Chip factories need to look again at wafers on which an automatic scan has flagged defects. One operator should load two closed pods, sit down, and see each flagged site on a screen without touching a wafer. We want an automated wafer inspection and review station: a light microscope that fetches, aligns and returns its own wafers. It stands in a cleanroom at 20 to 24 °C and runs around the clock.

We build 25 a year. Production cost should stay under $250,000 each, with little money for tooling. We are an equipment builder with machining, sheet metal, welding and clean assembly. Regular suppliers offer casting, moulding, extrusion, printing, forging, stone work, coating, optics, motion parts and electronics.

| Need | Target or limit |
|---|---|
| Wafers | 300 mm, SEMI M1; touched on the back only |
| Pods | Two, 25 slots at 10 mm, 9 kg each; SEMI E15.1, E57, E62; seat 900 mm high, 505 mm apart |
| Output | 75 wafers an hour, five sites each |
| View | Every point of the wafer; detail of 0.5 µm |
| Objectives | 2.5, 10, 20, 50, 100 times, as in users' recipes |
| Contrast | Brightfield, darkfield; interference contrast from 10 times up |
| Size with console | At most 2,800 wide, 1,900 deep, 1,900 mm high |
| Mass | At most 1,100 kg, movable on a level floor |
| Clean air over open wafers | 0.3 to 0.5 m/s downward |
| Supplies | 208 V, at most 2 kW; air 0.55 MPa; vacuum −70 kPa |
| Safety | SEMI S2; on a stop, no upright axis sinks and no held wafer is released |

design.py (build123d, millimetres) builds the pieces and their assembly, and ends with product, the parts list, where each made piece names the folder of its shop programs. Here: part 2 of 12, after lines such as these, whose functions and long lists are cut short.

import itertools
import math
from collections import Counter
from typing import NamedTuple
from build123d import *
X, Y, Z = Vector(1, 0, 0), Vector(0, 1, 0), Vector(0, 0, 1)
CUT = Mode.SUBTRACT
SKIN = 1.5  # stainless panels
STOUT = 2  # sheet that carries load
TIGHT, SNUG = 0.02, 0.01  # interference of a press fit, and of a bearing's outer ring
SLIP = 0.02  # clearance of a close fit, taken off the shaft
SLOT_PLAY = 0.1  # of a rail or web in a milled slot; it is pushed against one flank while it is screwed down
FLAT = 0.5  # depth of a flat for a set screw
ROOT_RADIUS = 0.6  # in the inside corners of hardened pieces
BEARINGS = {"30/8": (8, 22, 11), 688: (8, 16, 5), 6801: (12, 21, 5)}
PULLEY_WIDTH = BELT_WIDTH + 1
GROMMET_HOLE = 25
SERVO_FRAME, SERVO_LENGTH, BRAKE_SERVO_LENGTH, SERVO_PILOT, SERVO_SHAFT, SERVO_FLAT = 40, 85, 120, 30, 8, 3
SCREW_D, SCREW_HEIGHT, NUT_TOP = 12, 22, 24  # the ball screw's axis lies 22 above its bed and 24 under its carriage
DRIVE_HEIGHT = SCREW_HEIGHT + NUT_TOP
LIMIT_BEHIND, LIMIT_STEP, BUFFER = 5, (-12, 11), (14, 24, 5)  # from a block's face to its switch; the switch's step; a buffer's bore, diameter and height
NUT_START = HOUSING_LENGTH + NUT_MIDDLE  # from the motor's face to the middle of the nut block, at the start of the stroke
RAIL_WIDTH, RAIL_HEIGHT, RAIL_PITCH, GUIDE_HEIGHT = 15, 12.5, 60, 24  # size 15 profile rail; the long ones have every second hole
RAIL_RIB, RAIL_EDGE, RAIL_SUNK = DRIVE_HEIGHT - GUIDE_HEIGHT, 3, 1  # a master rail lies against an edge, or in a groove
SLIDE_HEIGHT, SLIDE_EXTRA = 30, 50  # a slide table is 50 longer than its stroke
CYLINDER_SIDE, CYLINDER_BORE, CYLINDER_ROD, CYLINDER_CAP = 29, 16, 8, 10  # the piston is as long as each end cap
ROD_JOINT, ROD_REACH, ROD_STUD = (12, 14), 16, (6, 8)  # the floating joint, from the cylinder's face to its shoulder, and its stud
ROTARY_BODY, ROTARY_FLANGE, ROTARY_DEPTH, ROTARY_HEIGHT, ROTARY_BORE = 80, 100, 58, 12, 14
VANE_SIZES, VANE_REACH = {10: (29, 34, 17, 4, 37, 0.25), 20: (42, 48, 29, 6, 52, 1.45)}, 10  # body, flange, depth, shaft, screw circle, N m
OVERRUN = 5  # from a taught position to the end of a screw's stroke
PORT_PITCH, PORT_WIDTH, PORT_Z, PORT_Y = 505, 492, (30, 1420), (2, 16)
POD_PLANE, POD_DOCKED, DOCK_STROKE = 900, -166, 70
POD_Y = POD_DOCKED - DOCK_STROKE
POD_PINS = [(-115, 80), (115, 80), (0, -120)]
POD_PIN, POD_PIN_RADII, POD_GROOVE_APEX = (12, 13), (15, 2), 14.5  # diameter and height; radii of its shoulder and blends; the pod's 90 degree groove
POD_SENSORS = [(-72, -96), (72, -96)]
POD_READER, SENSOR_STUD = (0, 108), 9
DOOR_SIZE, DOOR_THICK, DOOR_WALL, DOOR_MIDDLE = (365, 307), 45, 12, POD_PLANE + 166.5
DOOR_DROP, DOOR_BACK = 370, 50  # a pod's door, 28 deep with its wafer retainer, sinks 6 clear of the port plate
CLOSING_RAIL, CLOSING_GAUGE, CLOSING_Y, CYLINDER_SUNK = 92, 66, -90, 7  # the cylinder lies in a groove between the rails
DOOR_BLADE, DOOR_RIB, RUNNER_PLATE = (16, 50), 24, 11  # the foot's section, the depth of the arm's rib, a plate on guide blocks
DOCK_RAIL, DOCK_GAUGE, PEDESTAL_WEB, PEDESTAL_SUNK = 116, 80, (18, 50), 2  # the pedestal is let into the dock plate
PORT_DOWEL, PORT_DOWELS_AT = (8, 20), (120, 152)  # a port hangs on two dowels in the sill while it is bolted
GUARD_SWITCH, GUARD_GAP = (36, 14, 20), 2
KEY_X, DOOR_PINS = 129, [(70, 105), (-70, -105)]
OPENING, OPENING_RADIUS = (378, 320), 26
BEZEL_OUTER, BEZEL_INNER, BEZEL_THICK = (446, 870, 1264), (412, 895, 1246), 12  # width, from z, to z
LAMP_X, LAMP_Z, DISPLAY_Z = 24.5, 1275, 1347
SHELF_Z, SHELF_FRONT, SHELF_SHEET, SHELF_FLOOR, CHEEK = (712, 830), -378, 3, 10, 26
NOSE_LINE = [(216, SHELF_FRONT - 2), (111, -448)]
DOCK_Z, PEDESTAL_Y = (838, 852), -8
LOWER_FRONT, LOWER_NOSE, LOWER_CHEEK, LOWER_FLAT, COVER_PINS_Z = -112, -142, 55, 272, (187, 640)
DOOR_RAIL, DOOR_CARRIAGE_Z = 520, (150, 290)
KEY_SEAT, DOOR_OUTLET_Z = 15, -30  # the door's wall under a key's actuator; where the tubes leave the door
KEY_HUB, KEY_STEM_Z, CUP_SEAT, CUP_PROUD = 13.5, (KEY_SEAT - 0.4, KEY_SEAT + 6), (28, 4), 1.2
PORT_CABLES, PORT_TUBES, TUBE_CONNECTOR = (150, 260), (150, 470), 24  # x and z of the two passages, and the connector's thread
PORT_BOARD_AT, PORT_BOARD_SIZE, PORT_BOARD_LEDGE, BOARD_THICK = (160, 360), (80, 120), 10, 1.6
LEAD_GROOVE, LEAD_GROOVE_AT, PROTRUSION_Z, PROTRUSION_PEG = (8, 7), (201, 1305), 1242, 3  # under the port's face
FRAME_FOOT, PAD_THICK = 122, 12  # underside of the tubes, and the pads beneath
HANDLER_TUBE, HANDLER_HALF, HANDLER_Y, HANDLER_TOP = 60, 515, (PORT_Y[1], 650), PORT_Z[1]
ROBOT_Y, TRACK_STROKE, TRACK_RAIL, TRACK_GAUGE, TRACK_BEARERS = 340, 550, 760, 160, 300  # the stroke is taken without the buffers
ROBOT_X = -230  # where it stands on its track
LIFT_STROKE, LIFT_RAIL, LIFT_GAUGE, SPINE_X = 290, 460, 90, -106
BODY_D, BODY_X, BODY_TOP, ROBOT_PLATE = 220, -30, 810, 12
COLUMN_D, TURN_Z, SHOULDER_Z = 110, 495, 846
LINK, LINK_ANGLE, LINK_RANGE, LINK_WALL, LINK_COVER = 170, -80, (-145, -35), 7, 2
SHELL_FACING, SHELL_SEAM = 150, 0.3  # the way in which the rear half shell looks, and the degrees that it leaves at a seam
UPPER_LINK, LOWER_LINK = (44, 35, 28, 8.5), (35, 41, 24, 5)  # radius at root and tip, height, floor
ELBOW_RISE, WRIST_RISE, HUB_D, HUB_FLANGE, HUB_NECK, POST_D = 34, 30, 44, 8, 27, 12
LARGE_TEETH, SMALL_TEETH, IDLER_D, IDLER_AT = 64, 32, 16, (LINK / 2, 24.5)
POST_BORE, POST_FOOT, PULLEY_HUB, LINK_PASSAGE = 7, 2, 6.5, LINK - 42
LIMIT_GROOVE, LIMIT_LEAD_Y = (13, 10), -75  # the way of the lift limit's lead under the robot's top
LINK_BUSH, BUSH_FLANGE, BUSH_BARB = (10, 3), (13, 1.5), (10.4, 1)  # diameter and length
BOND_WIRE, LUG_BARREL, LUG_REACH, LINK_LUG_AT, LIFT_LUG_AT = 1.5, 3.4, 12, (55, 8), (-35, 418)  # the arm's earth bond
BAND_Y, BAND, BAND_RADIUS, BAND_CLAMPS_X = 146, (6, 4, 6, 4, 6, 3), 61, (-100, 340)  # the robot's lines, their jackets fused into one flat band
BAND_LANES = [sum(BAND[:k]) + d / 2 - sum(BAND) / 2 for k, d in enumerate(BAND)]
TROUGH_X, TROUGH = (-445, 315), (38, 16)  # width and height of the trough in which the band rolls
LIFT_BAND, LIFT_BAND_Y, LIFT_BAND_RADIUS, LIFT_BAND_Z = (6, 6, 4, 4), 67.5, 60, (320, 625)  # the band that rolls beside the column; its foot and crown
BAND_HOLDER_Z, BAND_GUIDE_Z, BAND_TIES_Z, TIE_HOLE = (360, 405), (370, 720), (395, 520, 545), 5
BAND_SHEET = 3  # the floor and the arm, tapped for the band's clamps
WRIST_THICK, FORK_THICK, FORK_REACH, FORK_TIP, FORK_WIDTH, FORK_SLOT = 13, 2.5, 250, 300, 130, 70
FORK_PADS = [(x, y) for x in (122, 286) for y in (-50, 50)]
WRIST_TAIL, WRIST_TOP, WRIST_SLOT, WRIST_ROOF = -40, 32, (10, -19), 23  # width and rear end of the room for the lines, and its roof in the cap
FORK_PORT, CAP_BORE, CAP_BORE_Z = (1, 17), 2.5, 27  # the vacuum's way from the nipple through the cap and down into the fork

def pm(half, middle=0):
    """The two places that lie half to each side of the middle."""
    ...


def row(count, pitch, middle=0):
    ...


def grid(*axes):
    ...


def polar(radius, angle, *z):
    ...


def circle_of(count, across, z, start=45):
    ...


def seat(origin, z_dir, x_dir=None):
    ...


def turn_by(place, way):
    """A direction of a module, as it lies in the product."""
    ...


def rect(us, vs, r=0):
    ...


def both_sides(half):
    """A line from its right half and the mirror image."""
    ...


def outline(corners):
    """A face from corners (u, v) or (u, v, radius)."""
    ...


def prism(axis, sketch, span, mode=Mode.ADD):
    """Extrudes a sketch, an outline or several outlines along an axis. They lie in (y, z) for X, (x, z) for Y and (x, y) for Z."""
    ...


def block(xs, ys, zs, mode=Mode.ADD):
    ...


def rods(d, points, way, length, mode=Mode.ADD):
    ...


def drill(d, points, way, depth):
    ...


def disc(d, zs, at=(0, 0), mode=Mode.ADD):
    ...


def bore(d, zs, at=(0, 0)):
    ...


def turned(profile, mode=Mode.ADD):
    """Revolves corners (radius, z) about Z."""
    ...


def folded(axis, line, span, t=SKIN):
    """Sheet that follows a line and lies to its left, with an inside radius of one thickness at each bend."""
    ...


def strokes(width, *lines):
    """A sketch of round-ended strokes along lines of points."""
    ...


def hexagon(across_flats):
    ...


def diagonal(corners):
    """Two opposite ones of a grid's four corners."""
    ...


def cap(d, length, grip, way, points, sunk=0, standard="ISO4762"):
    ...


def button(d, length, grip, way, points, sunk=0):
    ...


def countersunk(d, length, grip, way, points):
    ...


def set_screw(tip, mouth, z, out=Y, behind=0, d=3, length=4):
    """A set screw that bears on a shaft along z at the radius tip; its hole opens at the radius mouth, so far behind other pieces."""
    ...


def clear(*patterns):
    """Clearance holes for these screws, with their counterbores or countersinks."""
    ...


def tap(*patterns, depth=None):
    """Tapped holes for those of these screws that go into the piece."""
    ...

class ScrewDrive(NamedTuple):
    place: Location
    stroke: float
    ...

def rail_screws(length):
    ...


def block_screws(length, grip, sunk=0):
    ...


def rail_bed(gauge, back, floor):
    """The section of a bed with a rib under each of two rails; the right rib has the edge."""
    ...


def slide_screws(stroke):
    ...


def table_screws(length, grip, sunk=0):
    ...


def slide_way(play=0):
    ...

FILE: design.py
def make_slide_body(stroke, motor=None):
    with BuildPart() as body:
        ends = pm((stroke + SLIDE_EXTRA) / 2)
        prism(X, both_sides([(32, 0), (32, 6), (22, 6), (22, 18)]), ends)
        prism(X, slide_way(), ends)
        block((-SLIDE_EXTRA / 2 - stroke / 2 + 10, stroke / 2 - SLIDE_EXTRA / 2 + 20), pm(3.5), (12, 25), CUT)
        if motor:
            prism(X, rect(pm(motor[0] / 2), (0, motor[0]), 3), (ends[0] - motor[1], ends[0] - 2))
            block((ends[0] - 2, ends[0]), pm(motor[0] / 2 - 3), (0, 18))
        clear(slide_screws(stroke))
    return body.part


def make_slide_table(stroke):
    with BuildPart() as table:
        ends = pm((stroke + SLIDE_EXTRA) / 2)
        block(ends, pm(22), (18.05, SLIDE_HEIGHT))
        prism(X, slide_way(0.05), ends, CUT)
        block((ends[0] + 10, ends[0] + 20), pm(3), (13, 25))  # the lug that ends the stroke
        tap(table_screws(12, 6))
    return table.part


# ---- Air cylinder: it stands on z = 0, its face lies on x = 0, and its rod runs out toward +x


def cylinder_screws(stroke):
    return cap(4, 12, 5, Z, diagonal(grid(pm(20, -(stroke + 3 * CYLINDER_CAP) / 2), pm(10.5), 0)), sunk=5)


def make_cylinder(stroke):
    with BuildPart() as body:
        ends = (-stroke - 3 * CYLINDER_CAP, 0)
        prism(X, rect(pm(CYLINDER_SIDE / 2), (0, CYLINDER_SIDE), 1.5), ends)
        prism(X, [rect(pm(2, y), (CYLINDER_SIDE - 3, CYLINDER_SIDE)) for y in pm(7)], ends, CUT)  # for the reed switches
        drill(CYLINDER_BORE, [(-CYLINDER_CAP, 0, CYLINDER_SIDE / 2)], -X, stroke + CYLINDER_CAP)
        drill(CYLINDER_ROD + 0.1, [(0, 0, CYLINDER_SIDE / 2)], -X, CYLINDER_CAP)
        tap(cylinder_screws(stroke))
    return body.part


def make_cylinder_rod(stroke):
    """Drawn in, with its piston and the floating joint that keeps side loads off it."""
    with BuildPart() as rod:
        piston, shoulder = [(-stroke - 2 * CYLINDER_CAP, 0, CYLINDER_SIDE / 2)], [(ROD_REACH, 0, CYLINDER_SIDE / 2)]
        rods(CYLINDER_BORE - 0.1, piston, X, CYLINDER_CAP)
        rods(CYLINDER_ROD, piston, X, stroke + 2 * CYLINDER_CAP + ROD_REACH)
        rods(ROD_JOINT[0], shoulder, -X, ROD_JOINT[1])
        rods(ROD_STUD[0], shoulder, X, ROD_STUD[1])
    return rod.part


ROD_END = cap(*ROD_STUD, 0, X, [(ROD_REACH, 0, CYLINDER_SIDE / 2)])

# ---- Hollow rotary actuator: its flange lies on z = 0, its body hangs below
ROTARY_SCREWS = cap(4, 12, 4, -Z, circle_of(4, 90, 0), sunk=4)
ROTARY_REAR_SCREWS = cap(3, 10, 4, Z, circle_of(3, 30, -ROTARY_DEPTH))


def output_screws(length, grip, sunk=0):
    return cap(4, length, grip, -Z, circle_of(4, 36, ROTARY_HEIGHT), sunk)


def make_rotary_case():
    with BuildPart() as case:
        disc(ROTARY_BODY - 0.1, (-ROTARY_DEPTH, 0))
        disc(ROTARY_FLANGE, (0, 8))
        bore(56.1, (-6.05, 8))
        bore(ROTARY_BORE, (-ROTARY_DEPTH, 0))
        clear(ROTARY_SCREWS)
        tap(ROTARY_REAR_SCREWS)
    return case.part


def make_rotary_output():
    with BuildPart() as flange:
        turned(rect((ROTARY_BORE / 2, 28), (-6, ROTARY_HEIGHT)))
        tap(output_screws(16, 8))
    return flange.part


# ---- Vane actuator: its face lies on z = 0, its shaft points along +z


class Vane(NamedTuple):
    body: float
    flange: float
    depth: float
    shaft: float
    screw_circle: float
    torque: float

    @property
    def screws(self):
        return button(3, 8, 3, Z, circle_of(2, self.screw_circle, 0))

    @property
    def flat(self):
        return self.shaft / 2 - FLAT


HOOK_VANE, KEY_VANE = Vane(*VANE_SIZES[10]), Vane(*VANE_SIZES[20])


def make_vane_case(vane):
    with BuildPart() as case:
        prism(Z, rect(pm(vane.flange / 2), pm(vane.flange / 2), 4), (-vane.screws.grip, 0))
        disc(vane.body, (-vane.depth, 0))
        block(pm(4), pm(vane.body / 2 + 2.5), (-vane.depth, 11 - vane.depth))  # a switch for each end of the swing
        bore(vane.shaft + 0.1, (-12.05, 0))
        clear(vane.screws)
    return case.part


def make_vane_shaft(vane):
    with BuildPart() as shaft:
        disc(vane.shaft - SLIP, (-12, VANE_REACH))
        block(pm(vane.shaft), (vane.flat, vane.shaft), (1, VANE_REACH), CUT)
    return shaft.part


# ======================================================================================================================
# Load ports. Datum: the middle of the port's face, on the floor
# ======================================================================================================================
PORTS = [Pos(PORT_PITCH / 2, 0, 0), Pos(-PORT_PITCH / 2, 0, 0)]


def in_ports(*places):
    return [port * place for port in PORTS for place in places]


PORT_HALF = PORT_WIDTH / 2
CHEEK_X, CHEEK_Z = PORT_HALF - CHEEK / 2, (SHELF_Z[0] + SHELF_FLOOR, SHELF_Z[1] - SHELF_SHEET)
CHEEKS = [Pos(x, 0, 0) for x in pm(CHEEK_X)]
POD = Pos(0, POD_Y, 0)
DOCK_Y = POD_Y + PEDESTAL_Y
DOCK_BLOCKS = [seat((x, DOCK_Y, CHEEK_Z[0]), Z, Y) for x in pm(DOCK_GAUGE / 2)]
DOCK_RAILS = [at * Pos(DOCK_STROKE / 2, 0, 0) for at in DOCK_BLOCKS]
DOCK_CYLINDER = seat((0, DOCK_Y - PEDESTAL_WEB[1] / 2 - ROD_REACH, CHEEK_Z[0]), Z, Y)
HOOK = POD * seat((-6, -66, 876), X, Y)
DOOR = Pos(0, DOOR_BACK, DOOR_MIDDLE - DOOR_DROP)
KEYS = [seat((x, KEY_SEAT, 0), -Y, X) for x in pm(KEY_X)]
DOOR_OUTLET = seat((0, DOOR_THICK + SKIN, DOOR_OUTLET_Z), Y)
DOOR_PIN_SEATS = [seat((x, 0, z), -Y, X) for x, z in DOOR_PINS]
DOOR_DRIVE = ScrewDrive(seat((75, PORT_Y[0] - SCREW_HEIGHT, 170 - OVERRUN), Z, -X), DOOR_DROP + 2 * OVERRUN, OVERRUN, 5)
DOOR_RAIL_SEAT = seat((-60, PORT_Y[0] + RAIL_SUNK, 405), -Y, Z)
DOOR_BLOCKS = [DOOR_RAIL_SEAT * Pos(along, 0, 0) for along in pm(35, -190)]
CLOSING_RAILS = [seat((x, CLOSING_Y, DOOR_CARRIAGE_Z[1] - RAIL_SUNK), Z, Y) for x in pm(CLOSING_GAUGE / 2)]
CLOSING_BLOCKS = [at * Pos(DOOR_BACK / 2, 0, 0) for at in CLOSING_RAILS]
DOOR_CYLINDER = seat((0, CLOSING_Y + CLOSING_RAIL / 2, DOOR_CARRIAGE_Z[1] - CYLINDER_SUNK), Z, Y)
DOOR_ROD, CARRIAGE_NOTCH_Y = DOOR_CYLINDER * Pos(DOOR_BACK, 0, 0), -132
COVER_SWITCH = Pos(0, LOWER_NOSE + SKIN + GUARD_GAP, PORT_Z[0] + STOUT)
PORT_DOWELS = [seat((x, PORT_Y[0] + 2, PORT_DOWELS_AT[1]), Y) for x in pm(PORT_DOWELS_AT[0])]
LOWER_INNER = PORT_HALF - LOWER_CHEEK
LOWER_LINE = [(LOWER_INNER - 4, LOWER_FRONT + 32), (LOWER_INNER - 4, LOWER_FRONT), (LOWER_FLAT / 2, LOWER_NOSE)]
COVER_PIN_Y = LOWER_FRONT + 14
COVER_PINS = [seat((side * (LOWER_INNER + STOUT), COVER_PIN_Y, z), X * -side) for side in (1, -1) for z in COVER_PINS_Z]


def on_facet(a, b, z, inset=0):
    """The middle of a slanted facet that runs from a to b, with z pointing out of it."""
    out = Z.cross((Vector(b) - Vector(a)).normalized())
    return seat((Vector(a) + Vector(b)) / 2 + Z * z - out * inset, out, Z)


COVER_LOCK = on_facet(*LOWER_LINE[1:], 245)
PORT_BOLTS = cap(8, 16, 5.5, Y, grid(pm(235), PORT_Y[1], (930, 1330)) + grid(pm(150), PORT_Y[1], 152), sunk=8.5)
FACE_SCREWS = button(6, 10, PORT_Y[0], Y, grid(pm(225), PORT_Y[0], (858, 1275)))
BEZEL_SCREWS = cap(3, 16, 10, Y, grid(pm(214.5), PORT_Y[0], (980, 1150)), sunk=4)
PORT_FLOOR_SCREWS = button(4, 8, STOUT, Y, grid(pm(150), PORT_Y[0], PORT_Z[0] + 11))
CHEEK_SCREWS = cap(6, 20, 7.5, -Y, grid(0, PORT_Y[0], (740, 810)), sunk=6.5)
SHELF_FLOOR_SCREWS = cap(5, 16, 4.5, Z, grid(pm(CHEEK_X), (-350, -180), CHEEK_Z[0]), sunk=5.5)
SHELF_TOP_SCREWS = countersunk(4, 12, SHELF_SHEET, -Z, grid(pm(CHEEK_X), (-350, -30), CHEEK_Z[1]))
NOSE_PLATE_SCREWS = countersunk(4, 12, SHELF_SHEET, -Z, grid(pm(205), SHELF_FRONT + 14, CHEEK_Z[1]))
NOSE_SCREWS = button(4, 8, SKIN, -Z, [(0, 0, 0)]).at(on_facet(*NOSE_LINE, 819, SKIN)).mirrored(X)
GUIDE_SCREWS = button(4, 30, 17, Z, grid(pm(15), -400, SHELF_Z[1]))
PEDESTAL_SCREWS = block_screws(16, RUNNER_PLATE).at(*DOCK_BLOCKS)
DOCK_SCREWS = cap(5, 16, 8 - PEDESTAL_SUNK, -Z, grid(0, pm(16, PEDESTAL_Y), DOCK_Z[0] + PEDESTAL_SUNK), sunk=6)
HOOK_BOX_SCREWS = cap(4, 16, 9, Z, grid(26, pm(12, -62), DOCK_Z[1]), sunk=5)
HOOK_TUBES = (-33, -66)
DOOR_CARRIAGE_SCREWS = block_screws(40, 12 + RAIL_RIB + RAIL_SUNK).at(*DOOR_BLOCKS)
DOOR_NUT_SCREWS = DOOR_DRIVE.carriage_screws(20, 12)
DOOR_FOOT_SCREWS = block_screws(16, RUNNER_PLATE).at(*CLOSING_BLOCKS)
GUARD_SWITCH_SCREWS = button(3, 8, STOUT, Z, grid(pm(12), GUARD_SWITCH[1] / 2, 0))
DOOR_ARM_Y = DOOR_BACK + DOOR_THICK + SKIN
DOOR_FOOT_Z = CLOSING_RAILS[0].position.Z + GUIDE_HEIGHT
DOOR_ARM_SCREWS = cap(5, 16, 6, -Y, grid(0, DOOR_ARM_Y, (DOOR_FOOT_Z + 10, DOOR_FOOT_Z + 40)), sunk=6)
DOOR_SCREWS = cap(5, 16, 6 + SKIN, -Y, grid(pm(25), DOOR_THICK, -70) + grid(0, DOOR_THICK, -135), sunk=6)  # three points, on which the door is set square to the pod
DOOR_COVER_SCREWS = button(3, 8, SKIN, -Y, grid(pm(165), DOOR_THICK, 138))  # the door's own screws hold its lower half
PORT_OPENING = rect(pm(OPENING[0] / 2), pm(OPENING[1] / 2, DOOR_MIDDLE), OPENING_RADIUS)
HOOK_SET_SCREW, KEY_SET_SCREW = set_screw(HOOK_VANE.flat, 6, 8.3), set_screw(KEY_VANE.flat, KEY_HUB / 2, 5)
PORT_BOARD = seat((PORT_BOARD_AT[0], PORT_Y[0], PORT_BOARD_AT[1]), -Y, X)
PORT_BOARD_SCREWS = button(3, 8, BOARD_THICK, -Z, diagonal(grid(pm(PORT_BOARD_SIZE[0] / 2 - 5), pm(PORT_BOARD_SIZE[1] / 2 - 22), 0)))
PORT_INPUTS = ("door limit", "door slide", "keys", "left seat", "right seat", "lamps", "protrusion", "dock slide", "presence", "hook")
PORT_SOCKETS = dict(zip(PORT_INPUTS, grid(pm(17), row(5, 17, 15))), trunk=(0, -51))
PROTRUSION = seat((0, PORT_Y[1], PROTRUSION_Z), Y, X)
PORT_CONNECTOR = seat((PORT_TUBES[0], PORT_Y[1], PORT_TUBES[1]), Y)
PROTRUSION_SCREW = cap(3, 16, 10, -Z, [(14, 0, 0)])
LAMP_HOLES = [*grid(pm(LAMP_X), 0, LAMP_Z), (0, 0, DISPLAY_Z)]
LOCK_SLOT = rect((COVER_PIN_Y - 3, COVER_PIN_Y + 10), (COVER_LOCK.position.Z - 38, COVER_LOCK.position.Z + 7.5), 1)


def make_port_plate():
    with BuildPart() as plate:
        block(pm(PORT_HALF), PORT_Y, PORT_Z)
        prism(Y, PORT_OPENING, PORT_Y, CUT)
        prism(Y, rect(pm(11), (DOOR_FOOT_Z - 40, DOOR_FOOT_Z + DOOR_DROP + 62), 10), PORT_Y, CUT)  # slot for the door's foot
        drill(12, LAMP_HOLES, Y, PORT_Y[1])
        for d, (x, z) in ((GROMMET_HOLE, PORT_CABLES), (TUBE_CONNECTOR, PORT_TUBES), (7, (0, PROTRUSION_Z))):
            drill(d, [(x, 0, z)], Y, PORT_Y[1])
        x, z = PORT_DOWELS_AT
        drill(PORT_DOWEL[0] + 0.2, [(-x, 0, z)], Y, PORT_Y[1])
        prism(Y, strokes(PORT_DOWEL[0] + 0.2, grid(pm(2, x), z)), PORT_Y, CUT)
        side, high = LEAD_GROOVE_AT
        leads = [[(0, PROTRUSION_Z), (0, high - 10), (10, high), (side - 8, high), (side, high - 8), (side, SHELF_Z[1] - 40)], [(0, high), (side, high), (side, high - 20)]]
        leads += [[(0, LAMP_Z), (0, DISPLAY_Z)], [(0, high + 10), (10, high)], grid(pm(LAMP_X), LAMP_Z), [(-8, LAMP_Z), (0, LAMP_Z + 8), (8, LAMP_Z)]]
        prism(Y, strokes(LEAD_GROOVE[0], *leads), (0, PORT_Y[0] + LEAD_GROOVE[1]), CUT)
        (x, z), (width, height) = PORT_BOARD_AT, PORT_BOARD_SIZE
        prism(Y, rect(pm(width / 2 - PORT_BOARD_LEDGE, x), pm(height / 2 + 4, z), 8), (0, PORT_Y[0] + 4), CUT)  # clears the board's pins
        x, y, z = DOOR_RAIL_SEAT.position
        prism(Y, rect(pm((RAIL_WIDTH + SLOT_PLAY) / 2, x), pm(DOOR_RAIL / 2 + 7, z), 6.5), (0, y), CUT)
        tap(PORT_BOARD_SCREWS.at(PORT_BOARD), PROTRUSION_SCREW.at(PROTRUSION), lower_cheek_screws(1), lower_cheek_screws(-1))
        clear(PORT_BOLTS, CHEEK_SCREWS.at(*CHEEKS))
        tap(FACE_SCREWS, BEZEL_SCREWS, PORT_FLOOR_SCREWS, rail_screws(DOOR_RAIL).at(DOOR_RAIL_SEAT), *DOOR_DRIVE.bed_screws)
    return plate.part


def make_dowel(d, length):
    with BuildPart() as dowel:
        disc(d, (0, length))
        chamfer(dowel.edges().filter_by(GeomType.CIRCLE), d / 20)
    return dowel.part


def make_port_face():
    with BuildPart() as face:
        block(pm(PORT_HALF), (0, PORT_Y[0]), (SHELF_Z[1] + 0.5, PORT_Z[1]))
        prism(Y, PORT_OPENING, (0, PORT_Y[0]), CUT)
        drill(10, LAMP_HOLES, Y, PORT_Y[0])
        clear(FACE_SCREWS, BEZEL_SCREWS)
    return face.part


def make_port_bezel():
    with BuildPart() as bezel:
        width, low, high = BEZEL_OUTER
        prism(Y, both_sides([(142, low, 4), (142, 838), (154, 838), (164, low, 4), (width / 2, low), (width / 2, high)]), (-BEZEL_THICK, 0))
        prism(Y, rect(pm(BEZEL_INNER[0] / 2), BEZEL_INNER[1:], 4), (-BEZEL_THICK, 0), CUT)
        clear(BEZEL_SCREWS)
    return bezel.part


def make_indicator(width, height):
    with BuildPart() as lamp:
        prism(Z, rect(pm(width / 2), pm(height / 2), 1), (0, 3))
        disc(9.8, (-10, 0))
    return lamp.part


def make_port_board():
    """Gathers the port's switches and sensors into one trunk cable, and drives its lamps."""
    with BuildPart() as board:
        prism(Z, rect(pm(PORT_BOARD_SIZE[0] / 2), pm(PORT_BOARD_SIZE[1] / 2)), (0, BOARD_THICK))
        drill(3.2, [p for p, _ in PORT_BOARD_SCREWS.spots], Z, BOARD_THICK)
    return board.part


def make_protrusion_sensor():
    """Looks down across the opening; its lead leaves through the peg that locates it."""
    with BuildPart() as sensor:
        prism(Z, rect((-10, 20), pm(10), 2), (0, PROTRUSION_SCREW.grip))
        disc(6.9, (-PROTRUSION_PEG, 0))
        drill(6, [(0, 10, 5)], -Y, 1)
        clear(PROTRUSION_SCREW)
    return sensor.part


def make_tube_connector():
    with BuildPart() as connector:
        disc(TUBE_CONNECTOR, (-20, 0))
        prism(Z, hexagon(30), (0, 8))
    return connector.part


def make_shelf_cheek():
    with BuildPart() as cheek:
        block(pm(CHEEK / 2), (SHELF_FRONT, PORT_Y[0]), CHEEK_Z)
        tap(CHEEK_SCREWS, SHELF_FLOOR_SCREWS.at(CHEEKS[0]), SHELF_TOP_SCREWS.at(CHEEKS[0]))
    return cheek.part


def make_shelf_floor():
    with BuildPart() as floor:
        inner = PORT_HALF - CHEEK
        prism(Z, both_sides([(PORT_HALF, SHELF_FRONT), (PORT_HALF, PORT_Y[0]), (inner, PORT_Y[0]), (inner, LOWER_NOSE, 10)]), (SHELF_Z[0], CHEEK_Z[0]))
        clear(SHELF_FLOOR_SCREWS, cylinder_screws(DOCK_STROKE).at(DOCK_CYLINDER))
        tap(rail_screws(DOCK_RAIL).at(*DOCK_RAILS))
    return floor.part


def make_shelf_top():
    with BuildPart() as top:
        block(pm(PORT_HALF), (SHELF_FRONT, PORT_Y[0]), (CHEEK_Z[1], SHELF_Z[1]))
        prism(Z, rect(pm(18), (POD_Y + PEDESTAL_Y - 28, POD_DOCKED + PEDESTAL_Y + 28), 3), SHELF_Z, CUT)
        clear(SHELF_TOP_SCREWS, NOSE_PLATE_SCREWS)
    return top.part


def make_nose_plate():
    with BuildPart() as nose:
        low, rim = SHELF_Z[1] - GUIDE_SCREWS.grip, SHELF_Z[1] - 4
        prism(Z, both_sides([(NOSE_LINE[0][0], SHELF_FRONT), *NOSE_LINE]), (rim, SHELF_Z[1]))
        (x0, y0), (x1, y1) = NOSE_LINE
        slope = math.atan2(y0 - y1, x0 - x1)
        rebate = [(x0, y0 + SKIN / math.cos(slope)), (x1 - SKIN * math.tan(slope / 2), y1 + SKIN, 3)]
        prism(Z, both_sides([(x0, SHELF_FRONT + 72), *rebate]), (low, CHEEK_Z[1]))  # its tongue bears under the shelf's top
        tap(NOSE_PLATE_SCREWS, NOSE_SCREWS)
        clear(GUIDE_SCREWS)
    return nose.part


def make_nose_cover():
    with BuildPart() as cover:
        folded(Z, both_sides(NOSE_LINE)[::-1], (SHELF_Z[0], SHELF_Z[1] - 4.2))
        clear(NOSE_SCREWS)
    return cover.part


def make_pod_guide():
    with BuildPart() as guide:
        prism(Z, both_sides([(30, -382, 4), (30, -420, 20)]), (SHELF_Z[1], 894))
        prism(Y, both_sides([(14, 887, 4.5), (20, 895)]), (-425, -380), CUT)
        drill(6, [(0, -420, 842)], Y, 10)
        tap(GUIDE_SCREWS)
    return guide.part


def lower_cheek_screws(side):
    """Reached from inside, once the lower cover is off."""
    return button(4, 8, STOUT, Y, grid(side * (PORT_HALF - 16), PORT_Y[0], (130, 610)))


def make_right_lower_cheek(slotted=True):
    with BuildPart() as cheek:
        line = [(LOWER_INNER, LOWER_FRONT + 28), (LOWER_INNER, LOWER_FRONT), (PORT_HALF, LOWER_FRONT), (PORT_HALF, PORT_Y[0]), (PORT_HALF - 28, PORT_Y[0])]
        folded(Z, line, (PORT_Z[0], SHELF_Z[0] - 1), STOUT)
        drill(6, grid(LOWER_INNER, COVER_PIN_Y, COVER_PINS_Z), X, STOUT)
        clear(lower_cheek_screws(1))
        if slotted:
            prism(X, LOCK_SLOT, (LOWER_INNER, LOWER_INNER + STOUT), CUT)  # the keeper of the lock's cam
    return cheek.part


def make_left_lower_cheek():
    with BuildPart() as cheek:
        mirror(make_right_lower_cheek(slotted=False), Plane.YZ)
    return cheek.part


def make_cover_pin():
    """The knurl and groove of its neck, into which the sheet is clinched, are drawn plain"""
    with BuildPart() as pin:
        turned([(0, -1), (4, -1), (4, 0), (3 + TIGHT, 0), (3 + TIGHT, STOUT), (2.9, STOUT), (2.9, 12, 1), (0, 12)])
    return pin.part


def make_port_floor():
    """Closes the door drive's housing from below."""
    with BuildPart() as floor:
        low, (side, nose) = PORT_Z[0], LOWER_LINE[1:]
        folded(X, [(LOWER_FRONT, low), (PORT_Y[0], low), (PORT_Y[0], low + 18)], pm(side[0]), STOUT)
        block(pm(SERVO_FRAME / 2 + 3, DOOR_DRIVE.place.position.X), (-1, PORT_Y[0]), (low + 13, low + 18), CUT)  # clears the servo
        prism(Z, both_sides([side, nose]), (low, low + STOUT))
        prism(Z, [rect(pm(40, x), pm(3, y)) for x in row(3, 100) for y in row(5, 16, -64)], (low, low + STOUT), CUT)
        clear(PORT_FLOOR_SCREWS, GUARD_SWITCH_SCREWS.at(COVER_SWITCH))
    return floor.part


def make_guard_switch():
    """Stands on z = 0 and senses the metal of a guard toward -y."""
    with BuildPart() as switch:
        width, depth, height = GUARD_SWITCH
        prism(Z, rect(pm(width / 2), (0, depth), 1.5), (0, height))
        drill(14, [(0, 0, height / 2)], Y, 0.3)
        tap(GUARD_SWITCH_SCREWS)
    return switch.part


def make_lower_cover():
    """Stands on the port's floor, hooked over four pins: it is lifted 8 and drawn forward."""
    with BuildPart() as cover:
        folded(Z, both_sides(LOWER_LINE)[::-1], (PORT_Z[0] + STOUT, SHELF_Z[0] - 10))
        front, back = pm(3.1, COVER_PIN_Y)
        hooks = [[(front, z + 4, 1), (back, z + 4, 1), (back, z - 4), (back + 20, z - 4), (back + 20, z - 12), (front, z - 12, 1)] for z in COVER_PINS_Z]
        prism(X, hooks, pm(PORT_HALF), CUT)
        prism(X, LOCK_SLOT, (0, PORT_HALF), CUT)
        drill(12, [COVER_LOCK.position], turn_by(COVER_LOCK, -Z), SKIN)
    return cover.part


def make_cover_lock():
    with BuildPart() as lock:
        turned([(4.5, -14), (6, -14), (6, 0), (9, 0), (8, 3), (4.5, 3)])
    return lock.part


def make_cover_lock_cam():
    """The lock's plug with its cam, which hangs open; a quarter turn swings it through the cover into the cheek."""
    with BuildPart() as cam:
        disc(8.9, (-14.1, 3))
        prism(Z, strokes(14, [(0, 0), (-40, 0)]), (-16.1, -14.1))
        block(pm(3.5), pm(0.8), (0, 3), CUT)
    return cam.part


def make_cover_lock_nut():
    with BuildPart() as nut:
        prism(Z, [polar(9.5, 60 * k) for k in range(6)], (-6, -SKIN))
        bore(12, (-6, 0))
    return nut.part


# ---- Dock


def make_dock_pedestal():
    """Bridges the two guide blocks; the cylinder pushes on its keel."""
    with BuildPart() as pedestal:
        (web, length), foot, side = PEDESTAL_WEB, CHEEK_Z[0] + GUIDE_HEIGHT, DOCK_GAUGE / 2 + 17
        plate = [(web / 2, foot, 8.5), (side, foot), (side, foot + RUNNER_PLATE), (web / 2, foot + RUNNER_PLATE, 8.5)]
        prism(Y, both_sides([(web / 2, foot - 18), *plate, (web / 2, DOCK_Z[0] + PEDESTAL_SUNK)]), pm(length / 2, DOCK_Y))
        prism(X, rect(pm(10, DOCK_Y), (foot + 22, DOCK_Z[1]), 6.5), (3, web / 2), CUT)  # for the dock's leads and tubes
        clear(PEDESTAL_SCREWS)
        tap(DOCK_SCREWS.at(POD), ROD_END.at(DOCK_CYLINDER))
    return pedestal.part


def make_dock_plate():
    with BuildPart() as plate:
        prism(Z, both_sides([(84, -132, 6), (142, -92, 6), (142, 142, 10)]), DOCK_Z)
        drill(8, [(*at, DOCK_Z[0]) for at in [*POD_PINS, *POD_SENSORS, POD_READER]], Z, DOCK_Z[1] - DOCK_Z[0])
        bore(14, DOCK_Z, HOOK_TUBES)
        prism(Z, rect(pm((PEDESTAL_WEB[0] + SLOT_PLAY) / 2), pm(PEDESTAL_WEB[1] / 2 + 7, PEDESTAL_Y), 6.5), (DOCK_Z[0], DOCK_Z[0] + PEDESTAL_SUNK), CUT)
        clear(DOCK_SCREWS, HOOK_BOX_SCREWS)
    return plate.part


def make_pod_pin():
    """Kinematic coupling pin to SEMI E57: its round shoulder bears at 45 degrees in the pod's groove; the stud has a DIN 76 relief."""
    with BuildPart() as pin:
        foot, r, high, (shoulder, blend) = DOCK_Z[1] - POD_PLANE, POD_PIN[0] / 2, POD_PIN[1], POD_PIN_RADII
        stud = [(0, foot - 12), (3.1, foot - 12), (4, foot - 11.1), (4, foot - 2.5), (3.1, foot - 2.5, ROOT_RADIUS), (3.1, foot, ROOT_RADIUS)]
        with BuildSketch(Plane.XZ) as half:
            add(outline(rect((0, r), (ROOT_RADIUS, high))))
            with Locations((POD_GROOVE_APEX - shoulder * math.sqrt(2), 0)):
                Circle(shoulder, mode=Mode.INTERSECT)
            fillet([v for v in half.vertices() if v.X > 0.1 and v.Y > high / 2], blend)
            add(outline([*stud, (7, foot), (7, 0), (r, 0, ROOT_RADIUS), (r, high / 2), (0, high / 2)]))
        revolve(axis=Axis.Z)
        prism(Y, [rect(xs, (foot, foot + 10)) for xs in ((6, 8), (-8, -6))], pm(8), CUT)  # spanner flats
    return pin.part

def make_seating_sensor():
    with BuildPart() as sensor:
        turned([(0, -SENSOR_STUD), (4, -SENSOR_STUD), (4, 0), (7, 0), (7, 44, 1), (2.5, 44), (2.5, 51, 2), (0, 51)])
    return sensor.part


def make_pod_sensor():
    with BuildPart() as sensor:
        turned([(0, -SENSOR_STUD), (4, -SENSOR_STUD), (4, 0), (16, 0), (16, 20), (24, 24), (24, 46, 5), (15, 46), (14, 43), (0, 43)])
    return sensor.part


def make_hook_box():
    with BuildPart() as box:
        axis = POD.inverse() * HOOK
        _, y, z = axis.position
        prism(Z, rect(pm(43), (-88, -40), 2), (DOCK_Z[1], POD_PLANE - 2))
        prism(Z, rect((-1, 8), (-80, -30), 4.3), (z - 15, POD_PLANE), CUT)
        prism(X, rect(pm(18, y), pm(18, z), 6.5), (-43, -6), CUT)
        bore(9, (DOCK_Z[1], z), HOOK_TUBES)
        drill(HOOK_VANE.shaft + 0.1, [axis.position], X, 6)  # backs the shaft when the pod is pulled
        tap(HOOK_BOX_SCREWS, HOOK_VANE.screws.at(axis))
    return box.part


def make_pod_hook():
    """Swings up into the pod's retaining pocket. Its nose then stands square over the pivot, so that a pull on the pod can't turn it."""
    with BuildPart() as hook:
        prism(Z, [(-6, -6, 5), (2, -14, 6), (36, -14, 3), (36, 4, 1), (32, 4), (31, 2), (31, -7, 3.5), (9, -7, 3.5), (6, 6, 3), (-6, 6, 3)], (5.3, 12.3))
        bore(HOOK_VANE.shaft, (5, 13))
        tap(HOOK_SET_SCREW)
    return hook.part


# ---- Door and its drive


def make_door_carriage():
    """An angle: its upright leg joins nut and guide blocks. On the other, two rails take the door's weight and the moment of closing."""
    with BuildPart() as carriage:
        (low, high), (front, back) = DOOR_CARRIAGE_Z, pm(CLOSING_RAIL / 2, CLOSING_Y)
        prism(Y, [(-80, low), (-40, low), (90, high - 56), (90, high), (-80, high)], (back - 12, back))
        block(pm(CLOSING_GAUGE / 2 + 12), (front, back), (high - 12, high))
        prism(Y, [rect(pm((RAIL_WIDTH + SLOT_PLAY) / 2, x), (high - RAIL_SUNK, high)) for x in pm(CLOSING_GAUGE / 2)], (front, back), CUT)
        block(pm(CYLINDER_SIDE / 2 + 0.5), (front, back), (high - CYLINDER_SUNK, high), CUT)
        prism(Z, strokes(14, grid(0, (front, CARRIAGE_NOTCH_Y))), (high - 12, high), CUT)  # for the cylinder's lines
        clear(DOOR_CARRIAGE_SCREWS, DOOR_NUT_SCREWS, cylinder_screws(DOOR_BACK).at(DOOR_CYLINDER))
        tap(rail_screws(CLOSING_RAIL).at(*CLOSING_RAILS), depth=12 - RAIL_SUNK)
    return carriage.part


def make_door_spacer():
    with BuildPart() as spacer:
        x, y, _ = DOOR_RAIL_SEAT.position
        block(pm(20, x), (PORT_Y[0] - DRIVE_HEIGHT, y - GUIDE_HEIGHT), (DOOR_CARRIAGE_Z[0], DOOR_CARRIAGE_Z[1] - 10))
        clear(DOOR_CARRIAGE_SCREWS)
    return spacer.part


def make_door_foot():
    """Bridges the guide blocks and reaches through the port plate's slot to the door arm; the cylinder's rod screws into its lug."""
    with BuildPart() as foot:
        y, z, (thick, high), lug = CLOSING_BLOCKS[0].position.Y, DOOR_FOOT_Z, DOOR_BLADE, DOOR_ROD.position.Y + ROD_REACH
        block(pm(CLOSING_GAUGE / 2 + 17), pm(18, y), (z, z + RUNNER_PLATE))
        under = [(y - 18, z), (lug, z, 8.5), (lug, z - 26), (lug + 16, z - 26), (lug + 16, z, 8.5), (DOOR_ARM_Y, z)]
        prism(X, [*under, (DOOR_ARM_Y, z + high), (y + 28, z + high), (y - 18, z + 16)], pm(thick / 2))
        clear(DOOR_FOOT_SCREWS)
        tap(DOOR_ARM_SCREWS, ROD_END.at(DOOR_ROD))
    return foot.part


def make_door_arm():
    """A deep rib stiffens it below the door; a close slot in the rib takes the foot and keeps the door upright."""
    with BuildPart() as arm:
        top = DOOR.position.Z - 55
        prism(Y, both_sides([(22, DOOR_FOOT_Z, 4), (40, top - 90), (40, top, 8)]), (DOOR_ARM_Y, DOOR_ARM_Y + 12))
        rib, (thick, high) = (DOOR_ARM_Y - DOOR_RIB, DOOR_ARM_Y), DOOR_BLADE
        block(pm(18), rib, (DOOR_FOOT_Z, DOOR.position.Z - DOOR_SIZE[1] / 2 - 2))
        prism(Y, rect(pm((thick + SLOT_PLAY) / 2), (DOOR_FOOT_Z - 10, DOOR_FOOT_Z + high + 8), 6.5), rib, CUT)
        clear(DOOR_ARM_SCREWS, DOOR_SCREWS.at(DOOR))
    return arm.part


def make_port_door():
    """Port door to SEMI E62; two pockets in its back hold the key actuators and the vacuum lines."""
    with BuildPart() as door:
        prism(Y, rect(pm(DOOR_SIZE[0] / 2), pm(DOOR_SIZE[1] / 2), 20), (0, DOOR_THICK))
        prism(Y, [rect(xs, pm(128), 12) for xs in ((-172, -42), (42, 172))], (KEY_SEAT, DOOR_THICK), CUT)
        beside_key = [(42, -128, 12), (172, -128, 12), (172, -28, 12), (100, -28, 5)]
        beside_key += [(x, -z, r) for x, z, r in reversed(beside_key)]
        prism(Y, [[(side * x, z, r) for x, z, r in beside_key] for side in (1, -1)], (DOOR_WALL, KEY_SEAT), CUT)
        block(pm(45), (DOOR_WALL, DOOR_THICK), (-45, 100), CUT)
        drill(KEY_HUB + 0.5, grid(pm(KEY_X), 0, 0), Y, KEY_SEAT)
        drill(CUP_SEAT[0], [(x, 0, z) for x, z in DOOR_PINS], Y, CUP_SEAT[1])
        drill(5, [(x, 0, z) for x, z in DOOR_PINS], Y, DOOR_WALL)
        tap(DOOR_SCREWS, DOOR_COVER_SCREWS, KEY_VANE.screws.at(*KEYS))
    return door.part


def make_door_cover():
    with BuildPart() as cover:
        prism(Y, rect(pm(DOOR_SIZE[0] / 2), pm(DOOR_SIZE[1] / 2), 20), (DOOR_THICK, DOOR_THICK + SKIN))
        drill(GROMMET_HOLE, [DOOR_OUTLET.position], -Y, SKIN)
        clear(DOOR_COVER_SCREWS, DOOR_SCREWS)
    return cover.part


def make_latch_key():
    """T key to SEMI E62: stem 5, head 13 x 4."""
    with BuildPart() as key:
        root, head = KEY_STEM_Z
        turned([(0, 0.5), (KEY_HUB / 2, 0.5), (KEY_HUB / 2, root), (2.5, root, ROOT_RADIUS), (2.5, head, ROOT_RADIUS), (4, head), (4, head + 1), (0, head + 1)])
        prism(X, [rect(ys, (head - ROOT_RADIUS, head + 1)) for ys in ((2, 5), (-5, -2))], pm(5), CUT)
        prism(Z, rect(pm(6.5), pm(2), 1), (head, head + 4))
        bore(KEY_VANE.shaft, (0.5, VANE_REACH + 0.7))
        tap(KEY_SET_SCREW)
    return key.part


def make_door_pin():
    """Registration pin to SEMI E62. Its collar holds the cup, and its bore leads the vacuum there from the tube on its tail."""
    with BuildPart() as pin:
        tail = [(0, -17), (1.7, -17), (1.7, -11.8), (2.5, -11), (2.5, -5.5), (1.9, -5.5), (1.9, -4)]
        turned([*tail, (4.5, -4), (4.5, -2.5), (7, -2.5), (7, -1.5), (4.5, -1.5), (4.5, 11, 3), (0, 11)])
        bore(1.8, (-17, 1.5))
        drill(1.5, [(-5, 0, 0)], X, 10)
    return pin.part


def make_suction_cup():
    """Its lip stands proud of the door's face, so that the pod's door presses it. The pin stretches its bore and squeezes its floor."""
    with BuildPart() as cup:
        turned([(4.35, -4), (10, -4), (13, CUP_PROUD), (12, CUP_PROUD), (9.5, -2.2), (4.35, -2.2)])
    return cup.part


# ======================================================================================================================
# Robot. Datums: the middle of the track and the robot's axis, on the floor
# ======================================================================================================================
TRACK = Pos(0, ROBOT_Y, 0)
CARRIAGE = Pos(ROBOT_X, 0, 0)
ROBOT = TRACK * CARRIAGE
FLOOR_Z = FRAME_FOOT + HANDLER_TUBE
TRACK_Z = FLOOR_Z + ROBOT_PLATE
CARRIAGE_Z = TRACK_Z + DRIVE_HEIGHT
BODY_Z = (CARRIAGE_Z + 2 * ROBOT_PLATE, BODY_TOP - ROBOT_PLATE)
TRACK_DRIVE = ScrewDrive(seat((-NUT_START - TRACK_STROKE / 2, 0, TRACK_Z + SCREW_HEIGHT), X, Y), TRACK_STROKE, TRACK_STROKE / 2 + ROBOT_X, 10, warning=16, dog_length=80, buffer=BUFFER[2])
TRACK_RAILS = [Pos(0, y, TRACK_Z + RAIL_RIB) for y in pm(TRACK_GAUGE / 2)]
TRACK_BLOCKS = [rail * Pos(x, 0, 0) for rail in TRACK_RAILS for x in pm(80)]
LIFT_DRIVE = ScrewDrive(seat((SPINE_X + SCREW_HEIGHT, 0, BODY_Z[0] + BRAKE_SERVO_LENGTH + 4), Z, -Y), LIFT_STROKE, 0, 5)
LIFT_RAILS = [seat((SPINE_X + RAIL_RIB, y, 562), X, Z) for y in pm(LIFT_GAUGE / 2)]
LIFT_BLOCKS = [seat((SPINE_X + RAIL_RIB, y, z), X, Z) for y in pm(LIFT_GAUGE / 2) for z in (372, 456)]
SHOULDER = Pos(0, 0, SHOULDER_Z)
UPPER_ARM = ROBOT * Pos(0, 0, SHOULDER_Z + ROTARY_HEIGHT) * Rot(0, 0, LINK_ANGLE)
ELBOW = UPPER_ARM * Pos(LINK, 0, 0)
FOREARM = ELBOW * Pos(0, 0, ELBOW_RISE) * Rot(0, 0, -2 * LINK_ANGLE)
WRIST = FOREARM * Pos(LINK, 0, 0)
HAND = WRIST * Pos(0, 0, WRIST_RISE) * Rot(0, 0, LINK_ANGLE)
ELBOW_SEAT, WRIST_SEAT = 13.5, 10  # where the lower bearing stands in each link
ARM_BEARINGS = [at * Pos(0, 0, z) for at, low, rise in ((ELBOW, ELBOW_SEAT, ELBOW_RISE), (WRIST, WRIST_SEAT, WRIST_RISE)) for z in (low, rise - BEARINGS[6801][2])]

TRACK_BED_SCREWS = cap(6, 20, ROBOT_PLATE, -Z, grid(pm(TRACK_BEARERS), pm(55), FLOOR_Z))
TRACK_JACKS = cap(6, 12, BAND_SHEET, -Z, grid(pm(TRACK_BEARERS + 16), pm(55), TRACK_Z), standard="ISO4026")  # level the bed against its screws
TRACK_CARRIAGE_SCREWS = block_screws(12, 7, 5).at(*TRACK_BLOCKS)
TRACK_NUT_SCREWS = TRACK_DRIVE.carriage_screws(16, 7.5, 4.5).at(CARRIAGE.inverse())
ROBOT_BASE_SCREWS = cap(6, 16, 5.5, -Z, grid((-45, 35), pm(60), BODY_Z[0] - ROBOT_PLATE), sunk=6.5)
SPINE_SCREWS = cap(6, 20, 5.5, Z, grid(SPINE_X + 4, pm(LIFT_GAUGE / 2), BODY_Z[0]), sunk=6.5)
ROBOT_TOP_SCREWS = cap(6, 16, 5.5, -Z, grid(SPINE_X, pm(LIFT_GAUGE / 2), BODY_Z[1]), sunk=6.5)
SHELL_SCREW = button(4, 8, SKIN, -X, [(BODY_D / 2 - SKIN, 0, ROBOT_PLATE / 2)])
SHELL_SCREWS = SHELL_SCREW.at(*[Pos(BODY_X, 0, z) * Rot(0, 0, SHELL_FACING + a) for a, z in [*grid(pm(70), BODY_Z[1]), (0, BODY_Z[0] - ROBOT_PLATE)]])
SHELLS = [Pos(BODY_X, 0, 0) * Rot(0, 0, a) * Pos(-BODY_X, 0, 0) for a in (0, 180)]
LIFT_CARRIAGE_SCREWS = block_screws(16, ROBOT_PLATE).at(*LIFT_BLOCKS[:2], LIFT_BLOCKS[3])
BAND_HOLDER_SCREWS = block_screws(20, ROBOT_PLATE + STOUT).at(LIFT_BLOCKS[2])  # through the holder and the carriage into the fourth block
LIFT_BAND_X, SPINE_SIDE = pm(LIFT_BAND_RADIUS, BODY_X), LIFT_GAUGE / 2 + 10
LIFT_LANES = [LIFT_BAND_Y + sum(LIFT_BAND[:k]) + d / 2 for k, d in enumerate(LIFT_BAND)]
BAND_GUIDE_SCREWS = button(4, 8, SKIN, -Y, grid(SPINE_X - 2, SPINE_SIDE, pm(130, sum(BAND_GUIDE_Z) / 2)))
LIFT_NUT_SCREWS = LIFT_DRIVE.carriage_screws(20, ROBOT_PLATE)
COLUMN_SCREWS = output_screws(16, 8).at(Pos(0, 0, TURN_Z))
UPPER_ARM_SCREWS = output_screws(12, 5, UPPER_LINK[3] - 5).at(Pos(0, 0, -ROTARY_HEIGHT) * Rot(0, 0, -LINK_ANGLE))
HUB_SCREWS = cap(3, 10, 5, -Z, circle_of(3, 34, 0, 0), sunk=8)
HAND_SCREWS = cap(4, 20, 11, -Z, grid((32, 60), pm(20), WRIST_THICK), sunk=WRIST_TOP - WRIST_THICK - 11)
WRIST_OUTLINE = [(WRIST_TAIL, -30, 25), (70, -30, 4), (70, 30, 4), (WRIST_TAIL, 30, 25)]
BELTS = [UPPER_ARM * Pos(0, 0, ELBOW_SEAT + 0.5), WRIST * Pos(0, 0, WRIST_SEAT + 0.5) * Rot(0, 0, 180)]
IDLERS, IDLER_FOOT = [belt * Pos(*IDLER_AT, 0) for belt in BELTS], WRIST_SEAT + 0.5 - LOWER_LINK[3]
POST_FLAT = POST_D / 2 - FLAT
SHOULDER_PULLEY = SHOULDER * Pos(0, 0, ROTARY_HEIGHT + ELBOW_SEAT)
ELBOW_PULLEY = ELBOW * Pos(0, 0, ELBOW_RISE)
SHOULDER_SET_SCREW, ELBOW_SET_SCREW = set_screw(POST_FLAT, 11, -3, -Y), set_screw(POST_FLAT, 11, WRIST_SEAT - 2, -X)
WRIST_ROOM, WRIST_POST_TOP = (22, 8), WRIST_RISE + 5  # over the wrist post, for its nut and bush
MAPPER = seat((WRIST_TAIL - 4, 0, WRIST_THICK / 2), X)
FORK_NIPPLE, FORK_SEAL = seat((FORK_PORT[0], 0, WRIST_ROOF), -Z), seat((*FORK_PORT, WRIST_THICK + FORK_THICK), -Z)
CAP_PLUG = seat((FORK_PORT[0], WRIST_OUTLINE[-1][1], CAP_BORE_Z), Y)
CAP_PLUG_SCREW = cap(3, 4, 0, -Y, [CAP_PLUG.position], standard="ISO4026")  # set flush in thread sealant
FUNNELS = [ROBOT * SHOULDER_PULLEY * Pos(0, 0, PULLEY_WIDTH), ELBOW_PULLEY * Pos(0, 0, WRIST_SEAT + PULLEY_WIDTH)]
BUSH_SEAT = Pos(LINK_PASSAGE, 0, POST_FOOT + LINK_BUSH[1])
LINK_LUGS = [Pos(LINK_LUG_AT[0], side * LINK_LUG_AT[1], link[3]) for link, side in ((UPPER_LINK, -1), (LOWER_LINK, 1))]
LIFT_LUG = seat((SPINE_X + DRIVE_HEIGHT + ROBOT_PLATE, *LIFT_LUG_AT), X, Y)
BONDING_LUGS = [UPPER_ARM * LINK_LUGS[0], FOREARM * LINK_LUGS[1], ROBOT * LIFT_LUG]
BONDING_SCREW, LUG_MOUTH = button(4, 6, 1, -Z, [(0, 0, 0)]), Vector(LUG_REACH, 0, LUG_BARREL / 2 + 0.1)
FORK_CHANNELS = [[FORK_PORT, (24, 0), (80, 0)], *[[(80, 0), *[at for at in FORK_PADS if at[1] * side > 0]] for side in (1, -1)]]
BAND_Z = (FLOOR_Z + BAND_SHEET, FLOOR_Z + BAND_SHEET + 2 * BAND_RADIUS)
BAND_CLAMPS = [CARRIAGE * Pos(BAND_CLAMPS_X[0], BAND_Y, BAND_Z[1]), Pos(BAND_CLAMPS_X[1], BAND_Y, BAND_Z[0])]
BAND_CLAMP_SCREWS = cap(3, 10, 6.5, -Z, grid(0, pm(27), 0), sunk=2.5)
CARRIAGE_HALF = 105
CABLE_ARM_SCREWS = button(4, 8, BAND_SHEET, -Y, grid(pm(17, BAND_CLAMPS_X[0]), CARRIAGE_HALF, CARRIAGE_Z + ROBOT_PLATE / 2))
SHELL_OUTLET = seat((BODY_X, BODY_D / 2 - 0.4, BAND_Z[1]), Y)
SPLICE = Pos(-3, 2, TURN_Z - ROTARY_DEPTH - 12)  # the arm's 2 mm tube is bonded into the bore of the band's 4 mm tube


def link_cover_screws(link):
    root, tip = link[0] - LINK_WALL / 2, link[1] - LINK_WALL / 2
    return button(3, 8, LINK_COVER, -Z, [(LINK + tip, 0, link[2]), *grid(0, pm(root), link[2])])


def make_track_bed():
    with BuildPart() as bed:
        prism(X, rail_bed(TRACK_GAUGE, FLOOR_Z + BAND_SHEET, TRACK_Z), pm(TRACK_RAIL / 2))
        clear(TRACK_BED_SCREWS)
        tap(rail_screws(TRACK_RAIL).at(*TRACK_RAILS), TRACK_JACKS, *TRACK_DRIVE.bed_screws)
    return bed.part


def make_track_carriage():
    with BuildPart() as carriage:
        prism(Z, rect((-130, 105), pm(CARRIAGE_HALF), 6), (CARRIAGE_Z, CARRIAGE_Z + ROBOT_PLATE))
        clear(TRACK_CARRIAGE_SCREWS, TRACK_NUT_SCREWS)
        tap(ROBOT_BASE_SCREWS, CABLE_ARM_SCREWS)
    return carriage.part


def make_cable_arm():
    """Carries the moving end of the band of lines, which rolls in its trough behind the track."""
    with BuildPart() as arm:
        back = CARRIAGE_HALF
        folded(X, [(BAND_Y + 36, BAND_Z[1]), (back, BAND_Z[1]), (back, CARRIAGE_Z)], pm(24, BAND_CLAMPS_X[0]), BAND_SHEET)
        clear(CABLE_ARM_SCREWS)
        tap(BAND_CLAMP_SCREWS.at(CARRIAGE.inverse() * BAND_CLAMPS[0]))
    return arm.part


def make_cable_clamp():
    with BuildPart() as clamp:
        prism(Z, rect(pm(8), pm(33), 2), (0, BAND_CLAMP_SCREWS.grip + BAND_CLAMP_SCREWS.sunk))
        for d, y in zip(BAND, BAND_LANES):
            block(pm(8), pm(d / 2 + 0.25, y), (0, d - 0.4), CUT)
        clear(BAND_CLAMP_SCREWS)
    return clamp.part


def make_band_trough():
    """Spot-welded on the floor, it gives the band a smooth bed and keeps it in line."""
    with BuildPart() as trough:
        (near, far), top = pm(TROUGH[0] / 2, BAND_Y), BAND_Z[0] + TROUGH[1]
        folded(X, [(near, top), (near, BAND_Z[0]), (far, BAND_Z[0]), (far, top)], TROUGH_X)
    return trough.part


def make_band_guide():
    """On the spine's side. The fixed leg of the lift's band is tied to it, and unrolls along it as the column rises."""
    with BuildPart() as guide:
        face = LIFT_BAND_X[0] - max(LIFT_BAND) / 2
        folded(Z, [(SPINE_X - ROBOT_PLATE, SPINE_SIDE), (face, SPINE_SIDE), (face, LIFT_LANES[-1] - 1)], BAND_GUIDE_Z)
        drill(TIE_HOLE, grid(face, LIFT_BAND_Y - 2, BAND_TIES_Z), -X, SKIN)
        clear(BAND_GUIDE_SCREWS)
    return guide.part


def make_band_holder():
    """On the lift carriage. The moving leg of the lift's band is tied to its tongue."""
    with BuildPart() as holder:
        foot, tongue, web = LIFT_LUG.position.X + STOUT, LIFT_BAND_X[1] - max(LIFT_BAND) / 2, LIFT_BAND_Y - STOUT - 0.5
        folded(Z, [(foot, 24), (foot, web), (tongue, web), (tongue, LIFT_BAND_Y + sum(LIFT_BAND))], BAND_HOLDER_Z, STOUT)
        drill(TIE_HOLE, grid(tongue - 15, web, pm(12, sum(BAND_HOLDER_Z) / 2)), Y, STOUT)
        clear(BAND_HOLDER_SCREWS)
    return holder.part


def make_robot_base():
    with BuildPart() as base:
        disc(BODY_D - 2 * SKIN, (BODY_Z[0] - ROBOT_PLATE, BODY_Z[0]), (BODY_X, 0))
        clear(ROBOT_BASE_SCREWS, SPINE_SCREWS)
        tap(SHELL_SCREWS.at(*SHELLS))
    return base.part


def make_robot_spine():
    with BuildPart() as spine:
        prism(Z, [(x, y) for y, x in rail_bed(LIFT_GAUGE, SPINE_X - ROBOT_PLATE, SPINE_X)], BODY_Z)
        tap(SPINE_SCREWS, ROBOT_TOP_SCREWS, BAND_GUIDE_SCREWS, rail_screws(LIFT_RAIL).at(*LIFT_RAILS), *LIFT_DRIVE.bed_screws)
    return spine.part


def make_robot_top():
    with BuildPart() as top:
        disc(BODY_D - 2 * SKIN, (BODY_Z[1], BODY_TOP), (BODY_X, 0))
        bore(COLUMN_D + 2, (BODY_Z[1], BODY_TOP))
        x, y, _ = LIFT_DRIVE.leads.position
        prism(Z, strokes(LIMIT_GROOVE[0], grid(x, (y, LIMIT_LEAD_Y))), (BODY_Z[1], BODY_Z[1] + LIMIT_GROOVE[1]), CUT)  # for the limit switch's lead
        clear(ROBOT_TOP_SCREWS)
        tap(SHELL_SCREWS.at(*SHELLS))
    return top.part
